**Kick-off: mechanical rev counter for the roadster range**

Our motorcycle customer needs a cable-driven tachometer, so that riders of a simple roadster can see engine speed without any electronics. We plan 40,000 a year. The works cost should stay under 15 euros.

**What it fits**
- The motorcycle's rubber instrument holder has an 80 mm bore. The front rim may be up to 100 mm across, and the whole instrument up to 72 mm deep, cable connection included.
- The drive cable turns at a quarter of engine speed. It has an M12 x 1 nut and a 3 mm square inner end, which reaches 13 to 14 mm past the end of our spigot.
- The loom brings a 12 V, 2.2 W bulb in a push-in holder for a 16.5 mm hole. It must light the scale.

**What it must do**
- Show speed up to at least 9,000 rpm on an evenly divided scale, marked at least every 500 rpm.
- Read within 8% of true speed from -10 to 50 °C, once set at 20 °C.
- Follow the throttle without the pointer visibly swinging past.
- Keep working from -20 to 70 °C, in rain and dust, and under engine vibration up to 150 Hz.
- Run 2,000 hours without service.

**Handling**
- A fitter may pull the cable sideways at the nut with 150 N, or push its inner wire into the drive with 100 N. Neither may damage the instrument.
- Mass: 400 g at most.

Layout, processes and suppliers are open. Please come back with a concept, the main sums, and an honest list of what still needs testing.

**Design reasoning**

**An even scale from a turning cable**

At 10,000 engine rpm the cable turns at 2,500 rpm. I take that as full scale, to leave room above 9,000, and spread it over 270 degrees.

A centrifugal governor is the obvious candidate, but its force grows with the square of speed. Against a plain spring, 5,000 rpm would stand at a quarter of the sweep, 67.5 degrees, and 1,000 rpm at under 3. Eddy-current drag grows in proportion to speed, so a magnet turning beside an aluminium piece, working against a spiral spring, gives the even scale directly.

The aluminium can be a drum round the magnet or a disc facing it. At equal mass and radius a drum wall has twice the inertia of a disc, and its gap can't be trimmed. I choose a disc, 32 mm across and 0.5 thick, in 5052. A bought ferrite ring, 28 x 8 x 4 with six face poles, drives it, and a steel field plate in front of the disc closes the magnetic path. Ferrite serves the cost aim.

I estimate 0.28 N mm of drag at full scale. The hairspring is phosphor bronze, 0.1 x 1.3 mm and about 208 mm long. Its torque over 270 degrees is 110,000 x (1.3 x 0.1³ / 12) x 4.71 / 208 = 0.27 N mm, which matches.

Magnets and springs scatter, so the span must be adjustable. The field plate rocks on two tongues in the frame, and an M3 screw draws it towards the magnet against a coil spring. Two turns in move the plate 1 mm at the screw and still leave about 0.4 mm to the disc's edge.

**Keeping the cable's roughness off the pointer**

With only 0.28 N mm to work with, the pointer's spindle can't share a thrust bearing with the cable. The drive shaft therefore has its own bearing: a 6.5 mm bore, 20.9 mm long, with a grease groove in the middle of the journal. A collar at one end and a pressed brass retainer at the other hold the shaft with 0.05 mm of float. A 100 N push on the inner wire goes through the retainer. Its seat is 6 mm in diameter and 3 long, so the press fit must hold 100 / (π x 6 x 3) = 1.8 MPa in shear.

The spindle stands in a brass cup inside the shaft's front end, with its own 0.07 mm of float. Its pivots are 1.16 mm. The moving parts weigh about 3 g, so friction is about 0.03 N x 0.2 x 0.58 mm = 0.0035 N mm, roughly 1% of full scale. At 1,000 rpm, though, it is about 12% of the reading, unless engine vibration frees the pivots. The disc runs 0.65 mm from the ring on the magnet's face, and 0.35 mm from the lip that is spun over that ring.

For damping, the front bush has a well, 2.2 mm in diameter round a 1.96 mm journal, which holds thick silicone oil by capillarity. I estimate 0.8 of critical damping.

**Hanging the movement in the case**

Bolting the movement straight to the case would pass 150 Hz into pivots with 0.04 mm of play. Instead three shouldered M4 screws clamp the case's back between rubbers. The 9.1 mm shoulder seats on the frame, so the squeeze doesn't depend on the fitter's torque: 0.8 of 5.5 mm outside and 0.6 of 3.2 mm inside. Three rubber bumpers, about halfway along the movement, touch the case wall. The screws are unevenly spaced, so the movement goes in only one way.

One frame has to carry the bearing, the spigot and thirteen posts and bosses. A sheet base with riveted pillars would need each one placed and squared. At 40,000 a year a zinc die casting gives them all in one shot, which the cost aim favours. It asks for walls near 2 mm, a degree of draft on the posts, and a slide for the hinge slots. The spigot and bearing are then machined. A 150 N side pull acts 13.7 mm behind the frame's face. With the spigot 12 mm outside and 6.5 inside, the bending stress there is 2,055 / 155 = 13 MPa. Even trebled for the sharp corner, that is 40 MPa, against a yield of about 200 for die-cast zinc.

**Closing the front and lighting it**

The case is DC01 sheet, 0.8 mm, drawn to 80 mm and pierced afterwards so that the holes stay round. At the front it turns out into a flange. Rubber gaskets lie on both sides of an 87 mm glass, each squeezed from 1.5 to 1.2 mm.

A screwed ring would hold the stack. With 5.5 mm screw heads outside the glass it measures at least 98 mm, just inside the limit, and it adds screws and threaded lugs. I roll the lip of a brass bezel over the flange instead: 90.5 mm, no extra pieces. The price is that the instrument can't be opened without spoiling the bezel, so everything is set before closing.

The bulb enters from the back. Its light passes the 2.2 mm gap between dial and wall, and a pale ring in the case's mouth throws it onto the scale. The lamp hole has to clear the frame's hinge side, so it sits 30.3 mm off the axis. Its outer edge runs 1 mm into the case's corner radius, and the rim dips 0.2 mm there.

**Processes and bought parts**

Flat pieces, such as the disc, field plate, rotor plate and pointer, are blanked from strip with holes wider than the sheet is thick. The dial is blanked and its ticks are coined 0.2 mm deep. The spindle plate's anchor tab is bent in the same progressive die that cuts it. Hubs, cup, collet, retainer and stop pin are turned from brass bar. The shaft is turned, broached and ground; the spindle is hardened and ground. Flat rubbers and foam are cut on steel-rule dies, and the outer rubbers are moulded. The mount screws are cold headed. Glass, magnet, the M2 and M3 screws and the plain washers are bought.

**Assembly**

Rotor plate, magnet and ring go on the shaft, and its end is spun over. The shaft enters the frame from the front; the retainer is pressed on to a feeler gauge, then the cup to its depth. Spindle, disc, hairspring and spindle plate are joined on the bench and screwed down as a unit. Next come the span spring, the field plate, tilted 7 degrees to slide in, and its screw; then bumpers, stop pin, dial and pointer. The span is set at a known speed. Foam, inner rubbers and case go on from behind, followed by the outer rubbers and mount screws. Reflector, gaskets, glass and bezel close the front.

**Check against the brief**

- Holder bore 80 mm: met, case 80 mm.
- Rim and depth: met, 90.5 and 64.0 mm, where 100 and 72 are allowed.
- Mass: met, 320 g of at most 400.
- Cable: met. The thread is M12 x 1. The 3.2 mm socket leaves about 1.7 mm beyond the tip at the longest reach.
- Lamp: the 16.5 mm hole is met. The holder's grip at the dipped rim and the light on the scale are to be tested.
- Scale: met, even from 500 to 10,000 rpm with a tick every 250. The dial has ticks but no figures, so the rider would have to count the long ones. That stays open: figures must be printed on the dial before release.
- Within 8% from -10 to 50 °C: **missed**. A warm magnet weakens and a warm disc conducts less. I make the ring on the magnet in stainless 304, which is ordinary stock strip but takes no flux and compensates nothing. I estimate 18% high at -10 °C and 15% low at 50 °C. The same die cuts FeNi30, which should bring this to about 5%, pivot friction not counted. Instruments for sale need it. They also need thinner pivots if a trial at 1,000 rpm, with engine vibration, shows that friction still takes the reading past 8%.
- Pointer swing: to be tested.
- -20 to 70 °C: to be tested. I estimate the floats shrink to 0.04 mm at the spindle when cold and 0.03 at the shaft when hot.
- Rain, dust, vibration and 2,000 hours: to be tested.
- 150 N side pull: to be tested. The spigot's root carries it at 13 MPa, but the mount screws, the thin case back and the shift that the rubbers allow are still open.
- 100 N push: to be tested at the retainer's press fit.
- Cost: not costed, so the 15 euros aren't shown; piece prices, tooling and assembly time must be added up before release. The ferrite magnet, single casting, blanked parts and rolled bezel serve it.

One more trade-off: the span screw isn't linear. Two turns in raise the reading by about 20%, but four turns out lower it by only about 21%, so setting takes a second pass.

design.py (build123d, millimetres) builds the pieces and their assembly, and ends with product, the parts list, where each made piece names the folder of its shop programs. Its other words: bodies: what moves as one, the first standing still; joins: how the copies of a body hold; joints: a tree, each at 0 in the pose drawn; holds_by: the pair that keeps a setting, or hand, or load; stops: copies that meet at the end of a range; followers: pushed along until they touch; springs: their two ends; order: each copy with the way it comes from, and how far; show: about six seconds of the product at work; stands: false if it is held, hung or bolted down; mounted: what a wall, door or bench holds; comes_out: pulls right out; part_of: the larger machine; yearly: how many are made in a year; spec: the ratings, loads, sizes and flows of such a product; turn: leaves its place by turning.

FILE: design.py
from math import asin, atan, cos, degrees, radians, sin, tan

from build123d import *


# Housing
CASE_D, BACK_Z, CORNER_R, FOOT_R, CENTRE_HOLE_D = 80, 47, 2.5, 1.2, 17.5
LAMP_D, LAMP_AT = 16.5, 30.3  # takes the loom's push-in BA9s lamp holder
BEZEL_D, BEZEL_LIP_D, BEZEL_LIP_R, BEZEL_NOSE_R = 90.5, 87, 1, 3
LABEL_SIZE, LABEL_AT, LABEL_ANGLE = (13, 6, 0.1), (-22.5, -15.5), 12
LIE = -6
CASE_T, FLANGE_D, BEZEL_T, WINDOW_D = 0.8, 88.6, 0.5, 79  # the flange ends where the bezel's lip bends
GLASS_D, GLASS_T, GASKET_T, GASKET_SQUEEZE = 87, 3, 1.5, 0.3  # gaskets of 40 Shore A
FRONT_GASKET_D, FRONT_GASKET_BORE, REAR_GASKET_D, REAR_GASKET_BORE = 86, 80, 89, 78
# The reflector lies flush in the case's mouth, so that the rear gasket seals on the flange itself.
REFLECTOR_D, REFLECTOR_T, REFLECTOR_H, REFLECTOR_BORE, REFLECTOR_R = 79.8, 0.5, 1, 68, 1.5

# Rubber mounts
MOUNTS = (19, 44), (19, 136), (16, 260)  # radius and angle; uneven, so the movement fits one way only
RUBBER_D, RUBBER_H, RUBBER_RIM_H, RUBBER_EDGE_R = 14, 5.5, 2.7, 0.4
DOME_D, DOME_TOP_D, DOME_R, SEAM_W = 12.6, 8.6, 6, 0.5
MOUNT_WASHER = 9, 5.3, 1  # outside, bore, thickness
HEAD_D, HEAD_H, HEAD_R = 7, 1.8, 0.2
SLOT_W, SLOT_DEPTH, SLOT_ANGLES = 1, 0.9, (128, 102, 36)
SHOULDER_D, MOUNT_THREAD, MOUNT_THREAD_L, MOUNT_HOLE_D = 5.2, 4, 7, 8
INNER_RUBBER_D, RUBBER_T, MOUNT_GAP, RUBBER_SQUEEZE = 11, 3.2, 2.6, 0.8
FOAM_D, FOAM_T = 21, 4
BUMPER_D, BUMPER_T, BUMPER_AT, BUMPER_WASHER = 10, 3, 34.5, (6, 2.7, 0.5)  # one in line with each mount

# Frame
SPIGOT_D, SPIGOT_PITCH, SPIGOT_THREAD_L = 12, 1, 10  # M12 x 1, for the cable nut
SPIGOT_H, NOSE_D, NOSE_H, COUNTERBORE_D, COUNTERBORE_H = 20.4, 10.4, 4, 8.5, 7
NOSE_RINGS, RING_DEPTH = 3, 0.15
BASE_D, LAMP_FLAT, GATE_FLAT, TRAY_D, TRAY_H = 56, 21.5, 27, 40, 7.5
WALL, RIB_T, ROOT_R, DRAFT, CORE_DRAFT = 2, 2.6, 0.5, 1, 3
BEARING_D, BEARING_BOSS_D, MOUNT_BOSS_D = 6.5, 10.5, 8
POST_D, POST_AT, BUMPER_POST_H, BUMPER_PEG_D = 5, 21.5, 16, 4
SCREW_D, SCREW_L, SCREW_HEAD_D, SCREW_HEAD_H, TAP_DEPTH = 2, 5, 4, 1.6, 5.5
PITCHES = {2: 0.4, 3: 0.5, 4: 0.7}  # metric coarse

# Fits
PLAY, LOOSE, EDGE = 0.04, 0.2, 0.15
KNURL_TIGHT, CUP_TIGHT, SPINDLE_TIGHT = 0.08, 0.02, 0.015
TAPER_TIGHT = 0.01  # the pointer right home; a thumb's push stops up to 0.5 short, and holds 19 N mm
# Both end floats are set at assembly: the retainer is pressed on to a feeler gauge, then the pivot cup is
# pressed in by a punch that stops on the spindle plate's posts. Each has room to go deeper.
# The spindle's last hundredths are set by bowing that plate, under a dial gauge.
SHAFT_FLOAT, SPINDLE_FLOAT, SETTING_ROOM = 0.05, 0.07, 0.5
LIP_WALL, LIP_LAP, LIP_H = 0.45, 0.5, 0.3  # lips that are spun over
DRILL_POINT = tan(radians(31)) / 2  # height of a 118 degree point, in diameters

# Rotor
SHAFT_END_D, SHAFT_END_L, MOUTH_D, MOUTH_DEPTH = 6, 3, 4.7, 3
RETAINER_D, RETAINER_H, RETAINER_MOUTH_D = 8.2, 4.2, 6.4
SQUARE, SQUARE_DEPTH = 3.2, 12  # takes the cable's 3 mm square end, which enters 10
PILOT_D, PILOT_DEPTH, GREASE_D, GREASE_L = 3.3, 14, 6, 6
SEAT_D, COLLAR_D, COLLAR_H, RECESS_DEPTH = 8, 10, 1.5, 1
MAGNET_D, MAGNET_T, POLES, ROTOR_PLATE_T = 28, 4, 6, 1.5
SHUNT_T = 0.5  # a plain ring, which works alike at any angle to the poles
THRUST_BORE, THRUST_T = 6.6, 0.3
CUP_D, CUP_H, CUP_GRIP, CUP_DEPTH, CUP_HOLE_DEPTH = 3, 5, 2, 1.5, 7

# Indicator. At 2,500 rpm of the cable (10,000 on the dial) about 0.08 T drags the disc with 0.28 N mm,
# which winds the hairspring through the whole sweep. The stop pin holds the pointer at the first tick, 500 rpm.
SWEEP, ZERO_ANGLE, FIRST_TICK = 270, 225, 2
DISC_D, DISC_T, DISC_GAP = 32, 0.5, 0.65
SPINDLE_D, SPINDLE_COLLAR_D, PIVOT_D, POINT_D, FOOT_L = 2, 2.8, 1.2, 0.2, 2.5
CAP_BORE, CAP_H, TIP_L, TAPER = 1, 3, 4, 1 / 50  # pointer hub and spindle share this pin taper
HUB_D, HUB_H, NECK_D, BUSH_H = 5, 2.5, 3.5, 3.5
# The damper: a well in the front bush holds 2 mg of 20,000 cSt silicone oil round the spindle, by capillarity.
# With the eddy currents, that damps the pointer to 0.8 of critical.
WELL_D, WELL_DEPTH = 2.2, 2.5
COLLET_D, COLLET_H, COLLET_GAP = 4, 3.2, 0.8
HAIR_T, HAIR_W, HAIR_PITCH, HAIR_TURNS = 0.1, 1.3, 0.75, 7
HAIR_STEP = 1  # the last turn stands further out, so that no coils touch when wound
HOOK_L, HAIR_TAIL, NOTCH_W = 0.5, 2.5, 1  # each end lies on the floor and one wall of a notch
PLATE_Z, PLATE_L, PLATE_W, PLATE_T, PLATE_ANGLE = 15.5, 50, 9, 1, 24  # spindle plate
TAB_AT, TAB_W, TAB_H, SCREW_HOLE_D = 8.5, 4, 5.3, 2.2
DIAL_Z, DIAL_D, DIAL_T, DIAL_BORE = 12.5, 74, 0.8, 6  # lamp light passes round its edge
THOUSANDS, TICK_LENGTHS, TICK_END, TICK_W, TICK_DEPTH = 10, (5, 1.5, 3, 1.5), 32, 1, 0.2  # coined
POINTER_Z, POINTER_L, POINTER_T, ROOT_W, TIP_W = 9.3, 30, 0.4, 2.5, 1
POINTER_BOSS_D, TAIL_L, TAIL_W = 7, 15, 6  # the tail balances the blade

# Span adjuster: two turns in raise the reading by 20%, four turns out lower it by 21%.
# The spring stands beyond the screw, so it also presses the field plate's tongues against one side of their slots.
FIELD_T, FIELD_GAP, FIELD_SLOT_W, LUG_W, FIELD_CORNER_R = 1.2, 1.25, 7, 12, 0.8
HINGE_AT, HINGE_WALL_W, HINGE_FLARE, HINGE_PLAY, TONGUE_W, TONGUE_END = 17.7, 20, 9, 0.4, 4, 21.5
ADJUSTER_AT, ADJUSTER_D, ADJUSTER_L, ADJUSTER_HOLE_D, TURNS_IN = 21, 3, 8, 3.4, 2
ADJUSTER_FLATS, ADJUSTER_HEAD_H, ADJUSTER_BOSS_D = 5.5, 2, 6.5
SPAN_SPRING_AT, SPAN_SPRING_D, SPAN_WIRE = 29, 6, 0.8
SPRING_PEG_D, PEG_HOLE_D, PEG_PROUD, SPRING_SEAT_D = 3, 3.8, 2, 9  # the peg runs on through the plate
SPAN_SQUEEZE, FITTING_TILT = 5, 7  # so tilted, the plate slides in over the free spring

# Zero stop: pushed down, it lets the pointer pass to its free position
PIN_D, PIN_L, PIN_COLLAR_H, PIN_TAIL_L, PIN_TRAVEL = 1.6, 5, 2.5, 3.5, 2.5
PIN_HOLE_D, PIN_BORE, STOP_SPRING_D, STOP_WIRE = 2, 3, 2.6, 0.2

GLASS_Z = BEZEL_T + GASKET_T - GASKET_SQUEEZE
CASE_Z = GLASS_Z + GLASS_T + GASKET_T - GASKET_SQUEEZE
FRAME_Z = BACK_Z - CASE_T - MOUNT_GAP
WASHER_Z = BACK_Z + RUBBER_H - RUBBER_SQUEEZE
HEAD_Z = WASHER_Z + MOUNT_WASHER[2]
BUMPER_Z = FRAME_Z - BUMPER_POST_H - MOUNT_GAP
RETAINER_Z = FRAME_Z + SPIGOT_H - COUNTERBORE_H + THRUST_T
COLLAR_Z = FRAME_Z - TRAY_H - SHAFT_FLOAT - THRUST_T
ROTOR_Z = COLLAR_Z - COLLAR_H - ROTOR_PLATE_T - MAGNET_T - SHUNT_T
DISC_Z = ROTOR_Z - DISC_GAP - DISC_T
HINGE_Z = DISC_Z - FIELD_GAP
FIELD_Z = HINGE_Z - FIELD_T
SLOPE_IN = TURNS_IN * PITCHES[ADJUSTER_D] / (HINGE_AT + ADJUSTER_AT)
ADJUSTER_BOSS_Z = HINGE_Z + SLOPE_IN * (HINGE_AT + ADJUSTER_AT + ADJUSTER_BOSS_D / 2)  # stops the plate short of the disc
SPINDLE_Z = POINTER_Z - CAP_H
JOURNAL_Z = PLATE_Z - WELL_DEPTH + SPINDLE_FLOAT
COLLET_Z = PLATE_Z + PLATE_T + COLLET_GAP
HAIR_Z = COLLET_Z + COLLET_H - HAIR_W / 2
POINT_Z = ROTOR_Z + RECESS_DEPTH + CUP_DEPTH + (PIVOT_D - POINT_D) * DRILL_POINT
PIN_Z = DIAL_Z + DIAL_T

# Sizes that follow
CASE_H, BEZEL_H = BACK_Z - CASE_Z, CASE_Z + CASE_T + BEZEL_T
SHOULDER_L = HEAD_Z - FRAME_Z
THREAD_START = NOSE_H + (SPIGOT_D - NOSE_D) / 2
SPINDLE_L, TIP_D = POINT_Z - SPINDLE_Z, CAP_BORE + TAPER_TIGHT
HAIR_R, HOOK_R = (COLLET_D + HAIR_T) / 2, (NOTCH_W - HAIR_T) / 2
HOOK_END, NOTCH_DEPTH = (HAIR_R - HOOK_R - HOOK_L, HOOK_R), PLATE_Z + TAB_H - HAIR_Z + HAIR_W / 2
HAIR_RADII = [HAIR_R + half * HAIR_PITCH / 2 for half in range(2 * HAIR_TURNS)]
HAIR_BENDS = [(90, HOOK_R), *((180, r) for r in HAIR_RADII[:-2]), *((180, r + HAIR_STEP) for r in HAIR_RADII[-2:])]
LAST_TICK = THOUSANDS * len(TICK_LENGTHS)
PRELOAD = SWEEP * FIRST_TICK / LAST_TICK  # how far the hairspring is wound with the pointer on its stop
PIN_ANGLE = degrees(asin((PIN_D + ROOT_W - (ROOT_W - TIP_W) * POST_AT / POINTER_L) / 2 / POST_AT))  # from pointer to pin
STOP_ANGLE = ZERO_ANGLE + PRELOAD - PIN_ANGLE
OVERRUN = 360 - 2 * PIN_ANGLE  # far past full scale, the pointer meets the pin's other side
STOP_SPRING_L, SPAN_SPRING_L = PIN_TAIL_L + PIN_TRAVEL, FRAME_Z - WALL - HINGE_Z
TONGUE_PITCH = FIELD_SLOT_W + TONGUE_W
TURNS_OUT = round((FIELD_Z + ADJUSTER_L - ADJUSTER_BOSS_Z) / PITCHES[ADJUSTER_D])  # until the screw leaves its thread
TILT_IN = degrees(atan(SLOPE_IN))
TILT_OUT = degrees(atan((PLATE_Z + TAB_H - FIELD_Z) / (HINGE_AT + TAB_AT + PLATE_T)))  # the anchor tab guards the hairspring

# Turned pieces, as (diameter, length) from the dial's side.
# The shaft: magnet seat, knurl for the rotor plate, collar, journal, knurl for the retainer.
SHAFT_STEPS = ((SEAT_D - LOOSE, SHUNT_T + MAGNET_T), (SEAT_D + KNURL_TIGHT, ROTOR_PLATE_T), (COLLAR_D, COLLAR_H),
               (BEARING_D - PLAY, RETAINER_Z - SETTING_ROOM - COLLAR_Z), (SHAFT_END_D + KNURL_TIGHT, SETTING_ROOM + SHAFT_END_L))
# The spindle, behind its taper: front pivot, damper journal, collet seat, collar, hub seat, foot.
SPINDLE_STEPS = ((PIVOT_D - PLAY, JOURNAL_Z - SPINDLE_Z - TIP_L), (SPINDLE_D - PLAY, COLLET_Z - JOURNAL_Z),
                 (SPINDLE_D + SPINDLE_TIGHT, COLLET_H), (SPINDLE_COLLAR_D, DISC_Z - HUB_H - COLLET_Z - COLLET_H),
                 (SPINDLE_D + SPINDLE_TIGHT, POINT_Z - FOOT_L - DISC_Z + HUB_H), (PIVOT_D - PLAY, FOOT_L))
CUP_STEPS = (CUP_D - LOOSE, CUP_H - CUP_GRIP), (CUP_D + CUP_TIGHT, CUP_GRIP)
PIN_STEPS = (PIN_D, PIN_L), (PIN_BORE - LOOSE, PIN_COLLAR_H), (PIN_D, PIN_TAIL_L)
SHAFT_L = sum(length for _, length in SHAFT_STEPS)

UP, DOWN = (Align.CENTER, Align.CENTER, Align.MIN), (Align.CENTER, Align.CENTER, Align.MAX)
RIGHT, LEFT = (Align.MIN, Align.CENTER), (Align.MAX, Align.CENTER)


def polar(radius, angle):
    return radius * cos(radians(angle)), radius * sin(radians(angle))


MOUNT_PLACES = [polar(*mount) for mount in MOUNTS]
BUMPER_PLACES = [polar(BUMPER_AT, angle) for _, angle in MOUNTS]
DIAL_PLACES = [(0, POST_AT), (0, -POST_AT)]
PLATE_PLACES = [polar(POST_AT, PLATE_ANGLE + side) for side in (90, -90)]
STOP_PLACE, ADJUSTER_PLACE, SPRING_PLACE = polar(POST_AT, STOP_ANGLE), (ADJUSTER_AT, 0), (SPAN_SPRING_AT, 0)
SCREW_SEATS = (DIAL_PLACES, PIN_Z), (PLATE_PLACES, PLATE_Z + PLATE_T), (BUMPER_PLACES, BUMPER_Z)
CASE_HOLES = (CENTRE_HOLE_D, (0, 0)), (LAMP_D, (-LAMP_AT, 0)), *((MOUNT_HOLE_D, place) for place in MOUNT_PLACES)


def ring(outside, bore, thickness):
    with BuildPart() as body:
        with BuildSketch():
            Circle(outside / 2)
            Circle(bore / 2, mode=Mode.SUBTRACT)
        extrude(amount=thickness)
    return body.part


def turned(steps, z=0):
    """A round body of (diameter, length) steps that rise from z."""
    with BuildPart() as body:
        with BuildSketch(Plane.XZ):
            for diameter, length in steps:
                with Locations((0, z)):
                    Rectangle(diameter / 2, length, align=Align.MIN)
                z += length
        revolve(axis=Axis.Z)
    return body.part


def pressed(corners, radii, thickness):
    """A round sheet shell: the metal lies to the right of the rounded line through the (radius, z) corners."""
    with BuildPart() as shell:
        with BuildSketch(Plane.XZ):
            with BuildLine():
                FilletPolyline(*corners, radius=radii)
                offset(amount=thickness, side=Side.RIGHT)
            make_face()
        revolve(axis=Axis.Z)
    return shell.part


def lip(neck, spun):
    """The thin rim at the end of a neck: spun over, or upright as it is turned."""
    bore, outside = neck - 2 * LIP_WALL, neck + 2 * LIP_LAP
    if spun:
        return ring(outside, bore, LIP_H)
    return ring(neck, bore, round(LIP_H * (outside**2 - bore**2) / (neck**2 - bore**2), 1))


def hub(height, sheet, bore, spun):
    """A hub that holds a sheet against its shoulder at z = 0. The neck is hollow, so spinning its lip spares the bore."""
    with BuildPart() as body:
        Cylinder(HUB_D / 2, height, align=DOWN)
        chamfer(body.edges().sort_by(Axis.Z)[0], EDGE)
        Hole(bore / 2)
        add(ring(NECK_D, NECK_D - 2 * LIP_WALL, sheet))
        with Locations((0, 0, sheet)):
            add(lip(NECK_D, spun))
    return body.part


def case_shell(flange=FLANGE_D):
    corners = (0, CASE_H), (CASE_D / 2, CASE_H), (CASE_D / 2, CASE_T), (flange / 2, CASE_T)
    return pressed(corners, (CORNER_R, FOOT_R), CASE_T)


def make_case():
    with BuildPart() as case:
        add(case_shell())
        for diameter, place in CASE_HOLES:
            with Locations((*place, CASE_H)):
                Hole(diameter / 2, CORNER_R)
    return case.part


def make_bezel():
    corners = (BEZEL_LIP_D / 2, BEZEL_H), (BEZEL_D / 2, BEZEL_H), (BEZEL_D / 2, 0), (WINDOW_D / 2, 0)
    return pressed(corners, (BEZEL_LIP_R, BEZEL_NOSE_R), BEZEL_T)


def make_reflector(rim=REFLECTOR_D, bore=REFLECTOR_BORE):
    """Its flat faces the gap round the dial and scatters the lamp's light on the scale; a low step stiffens it."""
    step = REFLECTOR_BORE / 2 + REFLECTOR_H
    corners = (rim / 2, 0), (step + REFLECTOR_H, 0), (step, REFLECTOR_H), (bore / 2, REFLECTOR_H)
    return pressed(corners, REFLECTOR_R, REFLECTOR_T)


def make_glass():
    return turned([(GLASS_D, GLASS_T)])


def make_front_gasket():
    return ring(FRONT_GASKET_D, FRONT_GASKET_BORE, GASKET_T)


def make_rear_gasket():
    return ring(REAR_GASKET_D, REAR_GASKET_BORE, GASKET_T)


def make_label():
    with BuildPart() as label:
        Box(*LABEL_SIZE, align=UP)
    return label.part


def make_outer_rubber():
    with BuildPart() as rubber:
        Cylinder(RUBBER_D / 2, RUBBER_RIM_H, align=UP)
        fillet(rubber.edges().sort_by(Axis.Z)[-1], RUBBER_EDGE_R)
        with BuildSketch(Plane.XZ):
            with BuildLine():
                dome = RadiusArc((DOME_TOP_D / 2, RUBBER_H), (DOME_D / 2, RUBBER_RIM_H), DOME_R)
                Polyline(dome @ 1, (0, RUBBER_RIM_H), (0, RUBBER_H), dome @ 0)
            make_face()
        revolve(axis=Axis.Z)
        with Locations((0, 0, RUBBER_RIM_H)):
            Torus(DOME_D / 2, SEAM_W / 2, mode=Mode.SUBTRACT)
        Cylinder(MOUNT_HOLE_D / 2, CASE_T, align=DOWN)  # the neck keeps the screw off the case
        Hole(SHOULDER_D / 2)
    return rubber.part


def make_inner_rubber():
    return ring(INNER_RUBBER_D, SHOULDER_D, RUBBER_T)


def make_bumper():
    return ring(BUMPER_D, BUMPER_PEG_D, BUMPER_T)


def make_drive_gasket():
    return ring(FOAM_D, SPIGOT_D, FOAM_T)


def make_mount_screw():
    steps = (MOUNT_THREAD, MOUNT_THREAD_L), (SHOULDER_D, SHOULDER_L), (HEAD_D, HEAD_H)
    with BuildPart() as screw:
        add(turned(steps, -SHOULDER_L - MOUNT_THREAD_L))
        fillet(screw.edges().sort_by(Axis.Z)[-1], HEAD_R)
        with Locations((0, 0, HEAD_H)):
            Box(HEAD_D, SLOT_W, SLOT_DEPTH, align=DOWN, mode=Mode.SUBTRACT)
    return screw.part


def hinge_slots(length):
    """The two slots in which the field plate's tongues rock; they widen outward."""
    inside = Plane((-HINGE_AT, 0, HINGE_Z - (FIELD_T + HINGE_PLAY) / 2 - FRAME_Z), x_dir=(0, 1, 0), z_dir=(-1, 0, 0))
    with BuildPart() as slots:
        with BuildSketch(inside):
            with GridLocations(TONGUE_PITCH, 0, 2, 1):
                Rectangle(TONGUE_W + HINGE_PLAY, FIELD_T + HINGE_PLAY)
        extrude(amount=length, taper=-HINGE_FLARE)
    return slots.part


def frame_body():
    """The frame without its spigot, as cast: a ribbed tray with bosses, posts and the field plate's hinge wall."""
    posts = (([(0, 0)], BEARING_BOSS_D, TRAY_H),
             (MOUNT_PLACES, MOUNT_BOSS_D, TRAY_H),
             ([ADJUSTER_PLACE], ADJUSTER_BOSS_D, FRAME_Z - ADJUSTER_BOSS_Z),
             ([SPRING_PLACE], SPRING_SEAT_D, WALL),
             ([SPRING_PLACE], SPRING_PEG_D, FRAME_Z - FIELD_Z + PEG_PROUD),
             (BUMPER_PLACES, POST_D, BUMPER_POST_H),
             (PLATE_PLACES, POST_D, FRAME_Z - PLATE_Z - PLATE_T),
             ([*DIAL_PLACES, STOP_PLACE], POST_D, FRAME_Z - PIN_Z))
    with BuildPart() as body:
        with BuildSketch():
            Circle(BASE_D / 2)
            split(bisect_by=Plane.YZ.offset(-LAMP_FLAT))
            split(bisect_by=Plane.XZ.offset(-GATE_FLAT))
        extrude(amount=-WALL, taper=CORE_DRAFT)
        with BuildSketch():
            Circle(TRAY_D / 2)
        extrude(amount=-TRAY_H, taper=DRAFT)
        for _, angle in MOUNTS:
            with BuildSketch():
                Rectangle(BUMPER_AT, RIB_T, angle, align=RIGHT)
            extrude(amount=-TRAY_H, taper=DRAFT)
        with BuildSketch(Plane.XY.offset(-TRAY_H)):
            Circle(TRAY_D / 2 - WALL)
        extrude(amount=TRAY_H - WALL, taper=CORE_DRAFT, mode=Mode.SUBTRACT)
        for places, tip, height in posts:
            with Locations(places):
                Cone(tip / 2, tip / 2 + height * tan(radians(DRAFT)), height, rotation=(0, 0, -90), align=DOWN)
        with BuildSketch():
            with Locations((-HINGE_AT, 0)):
                RectangleRounded(RIB_T, HINGE_WALL_W, WALL / 2, align=LEFT)
        extrude(amount=FIELD_Z - WALL - FRAME_Z, taper=DRAFT)
        roots = body.edges().filter_by(Plane.XY).filter_by_position(Axis.Z, -WALL - EDGE, -WALL + EDGE)
        fillet(roots.filter_by(lambda edge: edge.is_interior), ROOT_R)
        add(hinge_slots(RIB_T), mode=Mode.SUBTRACT)
        with BuildSketch(Plane.XY.offset(-BUMPER_POST_H)):
            with Locations(BUMPER_PLACES):
                Circle(BUMPER_PEG_D / 2)
        extrude(amount=-MOUNT_GAP, taper=DRAFT)
    return body.part

def make_frame():
    with BuildPart() as frame:
        add(frame_body())
        with BuildSketch(Plane.XZ):
            Polygon((0, 0), (SPIGOT_D / 2, 0), (SPIGOT_D / 2, SPIGOT_H - THREAD_START), (NOSE_D / 2, SPIGOT_H - NOSE_H),
                    (NOSE_D / 2, SPIGOT_H), (0, SPIGOT_H), align=None)
            with Locations((NOSE_D / 2, SPIGOT_H - NOSE_H / 2)), GridLocations(0, SPIGOT_PITCH, 1, NOSE_RINGS):
                RegularPolygon(RING_DEPTH, 3, rotation=180, mode=Mode.SUBTRACT)
        revolve(axis=Axis.Z)
        chamfer(frame.edges().sort_by(Axis.Z)[-1], EDGE)
        with Locations((0, 0, SPIGOT_H)):
            CounterBoreHole(BEARING_D / 2, COUNTERBORE_D / 2, COUNTERBORE_H)
        with Locations(MOUNT_PLACES):
            Hole(MOUNT_THREAD / 2)
        with Locations((*ADJUSTER_PLACE, ADJUSTER_BOSS_Z - FRAME_Z)):
            Hole(ADJUSTER_D / 2, ADJUSTER_L)
        with Locations([(x, y, z - FRAME_Z) for places, z in SCREW_SEATS for x, y in places]):
            Hole(SCREW_D / 2, TAP_DEPTH)
        with Locations((*STOP_PLACE, PIN_Z - FRAME_Z)):
            Hole(PIN_BORE / 2, PIN_COLLAR_H + STOP_SPRING_L)
    return frame.part


def make_drive_shaft(spun=True):
    with BuildPart() as shaft:
        add(turned(SHAFT_STEPS))
        chamfer(shaft.edges().sort_by(Axis.Z)[-1], EDGE)
        with Locations((0, 0, (RETAINER_Z - SETTING_ROOM + COLLAR_Z - GREASE_L) / 2 - ROTOR_Z)):
            add(ring(COLLAR_D, GREASE_D, GREASE_L), mode=Mode.SUBTRACT)
        add(lip(SEAT_D - LOOSE, spun), rotation=(180, 0, 0))
        Hole((SEAT_D - LOOSE) / 2 - LIP_WALL, RECESS_DEPTH)
        Hole(CUP_D / 2, CUP_HOLE_DEPTH)
        with Locations((0, 0, SHAFT_L)):
            Hole(PILOT_D / 2, PILOT_DEPTH)
            Box(SQUARE, SQUARE, SQUARE_DEPTH, align=DOWN, mode=Mode.SUBTRACT)
        with Locations((0, 0, SHAFT_L - MOUTH_DEPTH)):
            CounterSinkHole(PILOT_D / 2, MOUTH_D / 2, MOUTH_DEPTH, 118)
    return shaft.part


def make_retainer():
    with BuildPart() as retainer:
        Cylinder(RETAINER_D / 2, RETAINER_H, align=UP)
        with Locations((0, 0, RETAINER_H)):
            CounterBoreHole(SHAFT_END_D / 2, RETAINER_MOUTH_D / 2, RETAINER_H - SHAFT_END_L)
    return retainer.part


def make_thrust_washer():
    return ring(RETAINER_D, THRUST_BORE, THRUST_T)


def make_rotor_plate():
    return ring(MAGNET_D, SEAT_D, ROTOR_PLATE_T)


def make_magnet():
    return ring(MAGNET_D, SEAT_D, MAGNET_T)


def make_shunt():
    return ring(MAGNET_D, SEAT_D, SHUNT_T)


def make_pivot_cup():
    """Only its solid end is tight in the shaft, so pressing it in leaves the bore at size."""
    with BuildPart() as cup:
        add(turned(CUP_STEPS))
        rims = cup.edges().sort_by(Axis.Z)
        chamfer([rims[0], rims[-1]], EDGE)
        Hole(PIVOT_D / 2, CUP_DEPTH)
        with Locations((0, 0, CUP_DEPTH)):
            Cone(PIVOT_D / 2, 0, PIVOT_D * DRILL_POINT, align=UP, mode=Mode.SUBTRACT)
    return cup.part


def make_spindle():
    """Collet and disc hub are pressed on from opposite ends, each up to the collar."""
    with BuildPart() as spindle:
        Cone(TIP_D / 2, (TIP_D + TAPER * TIP_L) / 2, TIP_L, align=UP)
        add(turned(SPINDLE_STEPS, TIP_L))
        rims = spindle.edges().filter_by(GeomType.CIRCLE).group_by(Axis.Z)
        chamfer([rims[level].sort_by(SortBy.RADIUS)[-1] for level in (0, 2, -2)], EDGE)
        chamfer(spindle.edges().sort_by(Axis.Z)[-1], (PIVOT_D - PLAY - POINT_D) / 2)
    return spindle.part


def make_drag_disc():
    return ring(DISC_D, NECK_D, DISC_T)


def make_disc_hub(spun=True):
    with BuildPart() as body:
        add(hub(HUB_H, DISC_T, SPINDLE_D, spun))
        chamfer(body.edges().group_by(Axis.Z)[0].sort_by(SortBy.RADIUS)[0], EDGE)
    return body.part


def make_front_bush(spun=True):
    with BuildPart() as bush:
        add(hub(BUSH_H, PLATE_T, PIVOT_D, spun))
        Hole(WELL_D / 2, WELL_DEPTH)
    return bush.part


def make_pointer_hub(spun=True):
    """Once its lip is spun over the blade, the bore is drifted to the spindle's taper, and grips over its whole length."""
    with BuildPart() as body:
        add(hub(CAP_H, POINTER_T, CAP_BORE, spun))
        if spun:
            Cone(CAP_BORE / 2, (CAP_BORE + TAPER * CAP_H) / 2, CAP_H, align=DOWN, mode=Mode.SUBTRACT)
    return body.part


def make_collet():
    with BuildPart() as collet:
        add(ring(COLLET_D, SPINDLE_D, COLLET_H))
        chamfer(collet.edges().group_by(Axis.Z)[-1].sort_by(SortBy.RADIUS)[0], EDGE)
        with Locations((0, 0, COLLET_H)):
            Box(COLLET_D, NOTCH_W, HAIR_W, align=DOWN, mode=Mode.SUBTRACT)
    return collet.part


def make_hairspring():
    """A hook, a half turn that hugs the collet, half turns of growing radius, and a tail out through the anchor tab."""
    with BuildPart() as spring:
        with BuildSketch():
            with BuildLine():
                line = PolarLine(Vector(HOOK_END) + (0, HAIR_T / 2), HOOK_L, 0)
                for angle, radius in HAIR_BENDS:
                    line = JernArc(line @ 1, line % 1, radius + HAIR_T / 2, -angle)
                line = JernArc(line @ 1, line % 1, HOOK_R - HAIR_T / 2, 90)
                PolarLine(line @ 1, HAIR_TAIL, 0)
                offset(amount=HAIR_T, side=Side.RIGHT)
            make_face()
        extrude(amount=HAIR_W / 2, both=True)
    return spring.part


def make_spindle_plate():
    with BuildPart() as plate:
        with BuildSketch():
            RectangleRounded(PLATE_W, PLATE_L, POST_D / 2)
            Circle(NECK_D / 2, mode=Mode.SUBTRACT)
            with GridLocations(0, 2 * POST_AT, 1, 2):
                Circle(SCREW_HOLE_D / 2, mode=Mode.SUBTRACT)
        extrude(amount=PLATE_T)
        with BuildSketch(Plane.XZ):  # the hairspring's anchor tab
            with BuildLine():
                FilletPolyline((TAB_AT + PLATE_T, TAB_H), (TAB_AT + PLATE_T, 0), (PLATE_W / 2, 0), radius=2 * PLATE_T)
                offset(amount=PLATE_T, side=Side.RIGHT)
            make_face()
        extrude(amount=TAB_W / 2, both=True)
        with Locations((TAB_AT + PLATE_T / 2, 0, TAB_H)):
            Box(PLATE_T, NOTCH_W, NOTCH_DEPTH, align=DOWN, mode=Mode.SUBTRACT)
    return plate.part


def make_field_plate():
    """Open between its tongues, so that it slides in past the disc's hub; their round ends find the slots."""
    with BuildPart() as plate:
        with BuildSketch() as outline:
            Circle(DISC_D / 2)
            Rectangle(SPAN_SPRING_AT + SPRING_SEAT_D / 2, LUG_W, align=RIGHT)
            with Locations((-TONGUE_END / 2, 0)), GridLocations(0, TONGUE_PITCH, 1, 2):
                SlotOverall(TONGUE_END, TONGUE_W)
            fillet(outline.vertices().filter_by(lambda corner: corner.X > -HINGE_AT), FIELD_CORNER_R)
            SlotCenterPoint((-DISC_D / 2, 0), (0, 0), FIELD_SLOT_W, mode=Mode.SUBTRACT)
            with Locations(ADJUSTER_PLACE):
                Circle(ADJUSTER_HOLE_D / 2, mode=Mode.SUBTRACT)
            with Locations(SPRING_PLACE):
                Circle(PEG_HOLE_D / 2, mode=Mode.SUBTRACT)
        extrude(amount=FIELD_T)
    return plate.part


def dial_blank():
    with BuildPart() as dial:
        add(ring(DIAL_D, DIAL_BORE, DIAL_T))
        with Locations(DIAL_PLACES):
            Hole(SCREW_HOLE_D / 2)
        with Locations(STOP_PLACE):
            Hole(PIN_HOLE_D / 2)
    return dial.part


def tick(number):
    """Angle and length of a tick; each is 250 rpm."""
    return ZERO_ANGLE + number * SWEEP / LAST_TICK, TICK_LENGTHS[number % len(TICK_LENGTHS)]


def make_dial():
    with BuildPart() as dial:
        add(dial_blank())
        with BuildSketch():
            for angle, length in map(tick, range(FIRST_TICK, LAST_TICK + 1)):
                SlotCenterPoint(polar(TICK_END - length / 2, angle), polar(TICK_END, angle), TICK_W)
            with Locations(polar(TICK_END, ZERO_ANGLE)):  # the free pointer is set to this dot
                Circle(TICK_W / 2)
        extrude(amount=TICK_DEPTH, mode=Mode.SUBTRACT)
    return dial.part


def make_pointer():
    with BuildPart() as pointer:
        with BuildSketch() as outline:
            Circle(POINTER_BOSS_D / 2)
            Polygon((ROOT_W / 2, 0), (TIP_W / 2, POINTER_L), (-TIP_W / 2, POINTER_L), (-ROOT_W / 2, 0), align=None)
            Rectangle(TAIL_W, TAIL_L, align=(Align.CENTER, Align.MAX))
            fillet(outline.vertices(), POINTER_T)
            Circle(NECK_D / 2, mode=Mode.SUBTRACT)
        extrude(amount=POINTER_T)
    return pointer.part


def make_stop_pin():
    return turned(PIN_STEPS, -PIN_L)


def make_stop_spring():
    return ring(STOP_SPRING_D, STOP_SPRING_D - 2 * STOP_WIRE, STOP_SPRING_L)


def make_span_spring():
    return ring(SPAN_SPRING_D, SPAN_SPRING_D - 2 * SPAN_WIRE, SPAN_SPRING_L)


def make_adjusting_screw():
    with BuildPart() as screw:
        with BuildSketch():
            RegularPolygon(ADJUSTER_FLATS / 2, 6, major_radius=False)
        extrude(amount=ADJUSTER_HEAD_H)
        Cylinder(ADJUSTER_D / 2, ADJUSTER_L, align=DOWN)
    return screw.part


def make_small_screw():
    with BuildPart() as screw:
        add(turned([(SCREW_D, SCREW_L), (SCREW_HEAD_D, SCREW_HEAD_H)], -SCREW_L))
        fillet(screw.edges().sort_by(Axis.Z)[-1], SCREW_HEAD_H / 2)
    return screw.part


def at(z, place=(0, 0), turn=0):
    return Rot(0, 0, LIE) * Location((*place, z), (0, 0, turn))


def point(z, place=(0, 0), turn=0):
    return list((at(z, turn=turn) * Pos(place)).position)


def made(name, material, finish, **more):
    return {name: {"folder": name.lower().replace(" ", "_"), "material": material, "finish": finish, **more}}


def thread(male, d, z, length, place=(0, 0)):
    return {"male": male, "d": d, "pitch": PITCHES.get(d, SPIGOT_PITCH), "from": [*place, z], "to": [*place, z + length]}


def copies(name, count):
    return [f"{name}-{n + 1}" for n in range(count)]


def from_back(*names):
    return {"put": list(names), "from": [0, 0, 1], "travel": CASE_D}


def from_front(*names):
    return {"put": list(names), "from": [0, 0, -1], "travel": CASE_D}


def group(name, first, *others):
    return {"group": name, "steps": [{"put": [first]}, *map(from_front, others)]}


if __name__ == "__main__":
    # Rubber and foam are drawn at their free size, into the pieces that squeeze them
    flip = Rot(180, 0, 0)
    assembly = Compound(children=[
        at(CASE_Z) * make_case(),  # Case-1
        at(0) * make_bezel(),  # Bezel-1
        at(BEZEL_T) * make_front_gasket(),  # Front gasket-1
        at(GLASS_Z) * make_glass(),  # Glass-1
        at(CASE_Z - GASKET_T) * make_rear_gasket(),  # Rear gasket-1
        at(CASE_Z) * make_reflector(),  # Reflector-1
        Location((*LABEL_AT, BACK_Z), (0, 0, LABEL_ANGLE)) * make_label(),  # Label-1
        at(FRAME_Z) * make_frame(),  # Frame-1
        at(FRAME_Z - FOAM_T / 4) * make_drive_gasket(),  # Drive gasket-1
        *[at(BACK_Z - CASE_T - RUBBER_T, place) * make_inner_rubber() for place in MOUNT_PLACES],  # Inner rubber
        *[at(BACK_Z, place) * make_outer_rubber() for place in MOUNT_PLACES],  # Outer rubber
        *[at(WASHER_Z, place) * ring(*MOUNT_WASHER) for place in MOUNT_PLACES],  # Mount washer
        *[at(HEAD_Z, place, turn) * make_mount_screw() for place, turn in zip(MOUNT_PLACES, SLOT_ANGLES)],  # Mount screw
        *[at(BUMPER_Z, place) * make_bumper() for place in BUMPER_PLACES],  # Bumper
        *[at(BUMPER_Z, place) * flip * ring(*BUMPER_WASHER) for place in BUMPER_PLACES],  # Bumper washer
        *[at(BUMPER_Z - BUMPER_WASHER[2], place) * flip * make_small_screw() for place in BUMPER_PLACES],  # Bumper screw
        at(ROTOR_Z) * make_drive_shaft(),  # Drive shaft-1
        at(RETAINER_Z) * make_retainer(),  # Retainer-1
        *[at(z) * make_thrust_washer() for z in (COLLAR_Z, RETAINER_Z - THRUST_T)],  # Thrust washer
        at(ROTOR_Z + SHUNT_T + MAGNET_T) * make_rotor_plate(),  # Rotor plate-1
        at(ROTOR_Z + SHUNT_T) * make_magnet(),  # Magnet-1
        at(ROTOR_Z) * make_shunt(),  # Shunt-1
        at(ROTOR_Z + RECESS_DEPTH) * make_pivot_cup(),  # Pivot cup-1
        at(SPINDLE_Z) * make_spindle(),  # Spindle-1
        at(DISC_Z) * make_drag_disc(),  # Drag disc-1
        at(DISC_Z) * make_disc_hub(),  # Disc hub-1
        at(FIELD_Z) * make_field_plate(),  # Field plate-1
        at(HINGE_Z, SPRING_PLACE) * make_span_spring(),  # Span spring-1
        at(FIELD_Z, ADJUSTER_PLACE) * flip * make_adjusting_screw(),  # Adjusting screw-1
        at(COLLET_Z, turn=PLATE_ANGLE) * make_collet(),  # Collet-1
        at(HAIR_Z, turn=PLATE_ANGLE) * make_hairspring(),  # Hairspring-1
        at(PLATE_Z, turn=PLATE_ANGLE) * make_spindle_plate(),  # Spindle plate-1
        at(PLATE_Z) * make_front_bush(),  # Front bush-1
        *[at(PLATE_Z, place) * flip * make_small_screw() for place in PLATE_PLACES],  # Plate screw
        at(PIN_Z, STOP_PLACE) * make_stop_pin(),  # Stop pin-1
        at(PIN_Z + PIN_COLLAR_H, STOP_PLACE) * make_stop_spring(),  # Stop spring-1
        at(DIAL_Z) * make_dial(),  # Dial-1
        *[at(DIAL_Z, place) * flip * make_small_screw() for place in DIAL_PLACES],  # Dial screw
        at(POINTER_Z, turn=ZERO_ANGLE + PRELOAD - 90) * make_pointer(),  # Pointer-1
        at(POINTER_Z) * make_pointer_hub(),  # Pointer hub-1
    ])

HINGE = {"at": point(HINGE_Z, (-HINGE_AT, 0)), "axis": point(0, (0, -1))}
product = {
    "name": "Cable-driven magnetic tachometer",
    "yearly": 40000,
    "part_of": "motorcycle",
    "stands": False,
    "mounted": ["Case-1"],  # in use it sits in the motorcycle's instrument holder
    "pieces": {
        **made("Case", "steel DC01", "black paint"),  # the inside is painted pale to spread the lamp's light
        **made("Bezel", "brass C260", "chrome", set=True),
        **made("Front gasket", "rubber EPDM", "black rubber"),
        **made("Rear gasket", "rubber EPDM", "black rubber"),
        **made("Reflector", "steel DC01", "light grey paint"),
        **made("Label", "card", "#e6ded2 paper"),
        **made("Frame", "zinc", "zinc", threads=[
            thread(True, SPIGOT_D, SPIGOT_H - THREAD_START, -SPIGOT_THREAD_L),
            *(thread(False, MOUNT_THREAD, 0, -TRAY_H, place) for place in MOUNT_PLACES)]),
        **made("Drive gasket", "foam", "#4c4a45 foam"),
        **made("Inner rubber", "rubber EPDM", "black rubber"),
        **made("Outer rubber", "rubber EPDM", "black rubber"),
        **made("Bumper", "rubber EPDM", "black rubber"),
        **made("Mount screw", "cold-heading steel C10C", "#d9c69a zinc steel",
               threads=[thread(True, MOUNT_THREAD, -SHOULDER_L, -MOUNT_THREAD_L)]),
        **made("Drive shaft", "steel C45", "blackened steel", set=True),  # runs in grease, under the cable nut
        **made("Retainer", "brass C360", "#b98a5e brass"),
        **made("Thrust washer", "spring steel", "blackened steel"),
        **made("Rotor plate", "steel DC01", "zinc steel"),
        # In FeNi30 (0.25 T, less 5 mT/K) the shunt keeps the reading within about 5% from -10 to 50 C, 0.7 adjuster turns in.
        # In 304 it takes no flux: the span is right 1.3 turns out, but drifts 0.6% a degree. Mild steel would short the poles.
        **made("Shunt", "stainless steel 304", "stainless steel"),
        **made("Pivot cup", "brass C360", "brass"),
        **made("Spindle", "stainless steel 420", "stainless steel"),
        **made("Drag disc", "aluminium 5052-H32", "aluminium"),

        **made("Disc hub", "brass C260", "brass", set=True),
        **made("Field plate", "steel DC01", "zinc steel"),
        **made("Span spring", "stainless steel 304", "stainless steel"),
        **made("Collet", "brass C360", "brass"),
        **made("Hairspring", "phosphor bronze", "bronze", flexible=True),
        **made("Spindle plate", "brass C260", "brass"),
        **made("Front bush", "brass C260", "brass", set=True),
        **made("Stop pin", "brass C360", "brass"),
        **made("Stop spring", "stainless steel 304", "stainless steel"),
        **made("Dial", "aluminium 5052-H32", "black anodised"),
        **made("Pointer", "aluminium 5052-H32", "white paint"),
        **made("Pointer hub", "brass C260", "brass", set=True),
        "Glass": {"bought": f"glass disc {GLASS_D} x {GLASS_T}", "material": "glass", "finish": "clear", "grams": 45},
        "Magnet": {"bought": f"ferrite ring magnet {MAGNET_D} x {SEAT_D} x {MAGNET_T}, Y10T (0.21 T), {POLES} face poles",
                   "material": "ferrite", "finish": "dark grey ceramic", "grams": 11},
        "Mount washer": {"bought": "small washer ISO 7092 M5, 5.3 x 9 x 1", "material": "mild steel S235",
                         "finish": "#d9c69a zinc steel", "grams": 0.3},
        "Bumper washer": {"bought": "ISO7089 M2.5"},
        "Bumper screw": {"bought": f"ISO7045 M{SCREW_D}x{SCREW_L}"},
        "Plate screw": {"bought": f"ISO7045 M{SCREW_D}x{SCREW_L}"},
        "Dial screw": {"bought": f"ISO7045 M{SCREW_D}x{SCREW_L}", "finish": "blackened steel"},
        "Adjusting screw": {"bought": f"ISO4017 M{ADJUSTER_D}x{ADJUSTER_L}"},
    },
    "bodies": {
        "housing": ["Case-1", "Frame-1"],  # the frame floats a little on its rubbers
        "rotor": ["Drive shaft-1", "Retainer-1", "Rotor plate-1", "Magnet-1", "Shunt-1", "Pivot cup-1"],
        "indicator": ["Spindle-1", "Drag disc-1", "Disc hub-1", "Collet-1", "Pointer-1", "Pointer hub-1"],
        "field plate": ["Field plate-1"],
        "adjuster": ["Adjusting screw-1"],
        "stop pin": ["Stop pin-1"],
    },
    "joins": [
        ["Bezel-1", "Case-1", "crimp"],
        ["Label-1", "Case-1", "glue"],
        ["Rotor plate-1", "Drive shaft-1", "press"],
        ["Magnet-1", "Rotor plate-1", "magnet"],
        ["Drive shaft-1", "Shunt-1", "stake"],
        ["Pivot cup-1", "Drive shaft-1", "press"],
        ["Retainer-1", "Drive shaft-1", "press"],
        ["Disc hub-1", "Drag disc-1", "stake"],
        ["Disc hub-1", "Spindle-1", "press"],
        ["Collet-1", "Spindle-1", "press"],
        ["Hairspring-1", "Spindle plate-1", "solder"],  # its hook is soldered in the collet too
        ["Front bush-1", "Spindle plate-1", "stake"],
        ["Pointer hub-1", "Pointer-1", "stake"],
        ["Pointer hub-1", "Spindle-1", "press"],
        *([screw, "Frame-1", "glue"]  # thread-locking compound
          for name, places in (("Mount", MOUNTS), ("Bumper", MOUNTS), ("Plate", PLATE_PLACES), ("Dial", DIAL_PLACES))
          for screw in copies(f"{name} screw", len(places))),
    ],
    "joints": [
        {"name": "drive", "type": "hinge", "on": "housing", "moves": "rotor", "at": point(FRAME_Z), "axis": [0, 0, 1]},
        # The load is the rotor's eddy-current drag: the pointer follows its speed, not its angle
        {"name": "reading", "type": "hinge", "on": "housing", "moves": "indicator", "at": point(PLATE_Z),
         "axis": [0, 0, 1], "range": [0, OVERRUN], "holds_by": "load"},
        # Once the span is set, the screw is also locked with compound
        {"name": "span", "type": "screw", "on": "housing", "moves": "adjuster", "at": point(FIELD_Z, ADJUSTER_PLACE),
         "axis": [0, 0, 1], "pitch": PITCHES[ADJUSTER_D], "range": [-360 * TURNS_OUT, 360 * TURNS_IN],
         "comes_out": True, "holds_by": ["Field plate-1", "Adjusting screw-1"]},
        # The tongues also slide a few tenths in their slots as the plate tilts
        {"name": "tilt", "type": "hinge", "on": "housing", "moves": "field plate", **HINGE, "range": [TILT_OUT, TILT_IN]},
        {"name": "release", "type": "slide", "on": "housing", "moves": "stop pin", "at": point(PIN_Z, STOP_PLACE),
         "axis": [0, 0, 1], "range": [0, PIN_TRAVEL]},  # the round pin is also free to turn
    ],
    "stops": [
        {"joint": "reading", "at": 0, "between": ["Pointer-1", "Stop pin-1"]},
        {"joint": "reading", "at": OVERRUN, "between": ["Pointer-1", "Stop pin-1"]},
        {"joint": "tilt", "at": TILT_IN, "between": ["Field plate-1", "Frame-1"]},
        {"joint": "tilt", "at": TILT_OUT, "between": ["Field plate-1", "Spindle plate-1"]},
        {"joint": "release", "at": 0, "between": ["Stop pin-1", "Dial-1"]},
        {"joint": "release", "at": PIN_TRAVEL, "between": ["Stop pin-1", "Frame-1"]},
    ],
    "followers": [{"joint": "tilt", "between": ["Field plate-1", "Adjusting screw-1"], "toward": -1}],
    "springs": [
        {"copy": "Hairspring-1", "from": ["housing", point(HAIR_Z, (TAB_AT + PLATE_T, -HOOK_R), PLATE_ANGLE)],
         "to": ["indicator", point(HAIR_Z, HOOK_END, PLATE_ANGLE)]},
        {"copy": "Span spring-1", "from": ["housing", point(FRAME_Z - WALL, SPRING_PLACE)],
         "to": ["field plate", point(HINGE_Z, SPRING_PLACE)]},
        {"copy": "Stop spring-1", "from": ["housing", point(PIN_Z + PIN_COLLAR_H + STOP_SPRING_L, STOP_PLACE)],
         "to": ["stop pin", point(PIN_Z + PIN_COLLAR_H, STOP_PLACE)]},
    ],
    "order": [
        {"put": ["Frame-1"]},
        {"group": "rotor", "steps": [{"put": ["Drive shaft-1"]}, from_front("Rotor plate-1"), from_front("Magnet-1"),
                                     from_front("Shunt-1"), from_back("Thrust washer-1")]},
        from_front("@rotor"), from_back("Thrust washer-2"), from_back("Retainer-1"), from_front("Pivot cup-1"),
        {"group": "hairspring", "steps": [{"put": ["Collet-1"]}, from_back("Hairspring-1")]},
        group("bridge", "Spindle plate-1", "Front bush-1"),  # then the well is oiled
        # On the bench, the hairspring's tail drops into its notch and is soldered on the outside of the tab.
        group("disc", "Drag disc-1", "Disc hub-1", "Spindle-1", "@hairspring", "@bridge"),
        from_front("@disc"), from_front(*copies("Plate screw", 2)), from_front("Span spring-1"),
        {"put": ["Field plate-1"], "turn": {**HINGE, "angle": -FITTING_TILT},
         "path": [point(-CASE_D * tan(radians(FITTING_TILT)), (CASE_D, 0))]},
        from_front("Adjusting screw-1"),  # it is in its thread before it loads the spring
        *(from_front(*copies(name, len(MOUNTS))) for name in ("Bumper", "Bumper washer", "Bumper screw")),
        from_front("Stop spring-1"), from_front("Stop pin-1"), from_front("Dial-1"), from_front(*copies("Dial screw", 2)),
        group("pointer", "Pointer-1", "Pointer hub-1"), from_front("@pointer"),  # then the span is set, from the side
        from_back("Drive gasket-1"), from_back(*copies("Inner rubber", len(MOUNTS))), from_back("Case-1"),
        *(from_back(*copies(name, len(MOUNTS))) for name in ("Outer rubber", "Mount washer", "Mount screw")),
        *map(from_front, ("Reflector-1", "Rear gasket-1", "Glass-1", "Front gasket-1", "Bezel-1")),
        from_back("Label-1"),
    ],
    "show": [
        {"move": {"drive": 270, "reading": SWEEP / 2 - PRELOAD}, "seconds": 1.5, "steady": True},
        {"move": {"drive": 1080, "reading": SWEEP - PRELOAD}, "seconds": 1.5, "steady": True},
        {"move": {"drive": 1800}, "seconds": 1, "steady": True},
        {"move": {"drive": 2340, "reading": SWEEP / 2 - PRELOAD}, "seconds": 1, "steady": True},
        {"move": {"drive": 2520, "reading": 0}, "seconds": 1, "steady": True},
    ],
    "spec": {"size": [BEZEL_D, BEZEL_D, FRAME_Z + SPIGOT_H], "grams": 320, "mates": [["Frame-1", "M12x1"]],
             # A hand pulls the cable sideways on the thread, or pushes its inner wire into the socket.
             "loads": [{"on": "Frame-1", "newtons": 150, "way": [1, 0, 0], "at": [SPIGOT_D / 2, 0, RETAINER_Z]},
                       {"on": "Drive shaft-1", "newtons": 100, "way": [0, 0, -1], "at": point(ROTOR_Z + SHAFT_L - PILOT_DEPTH)}]},
}
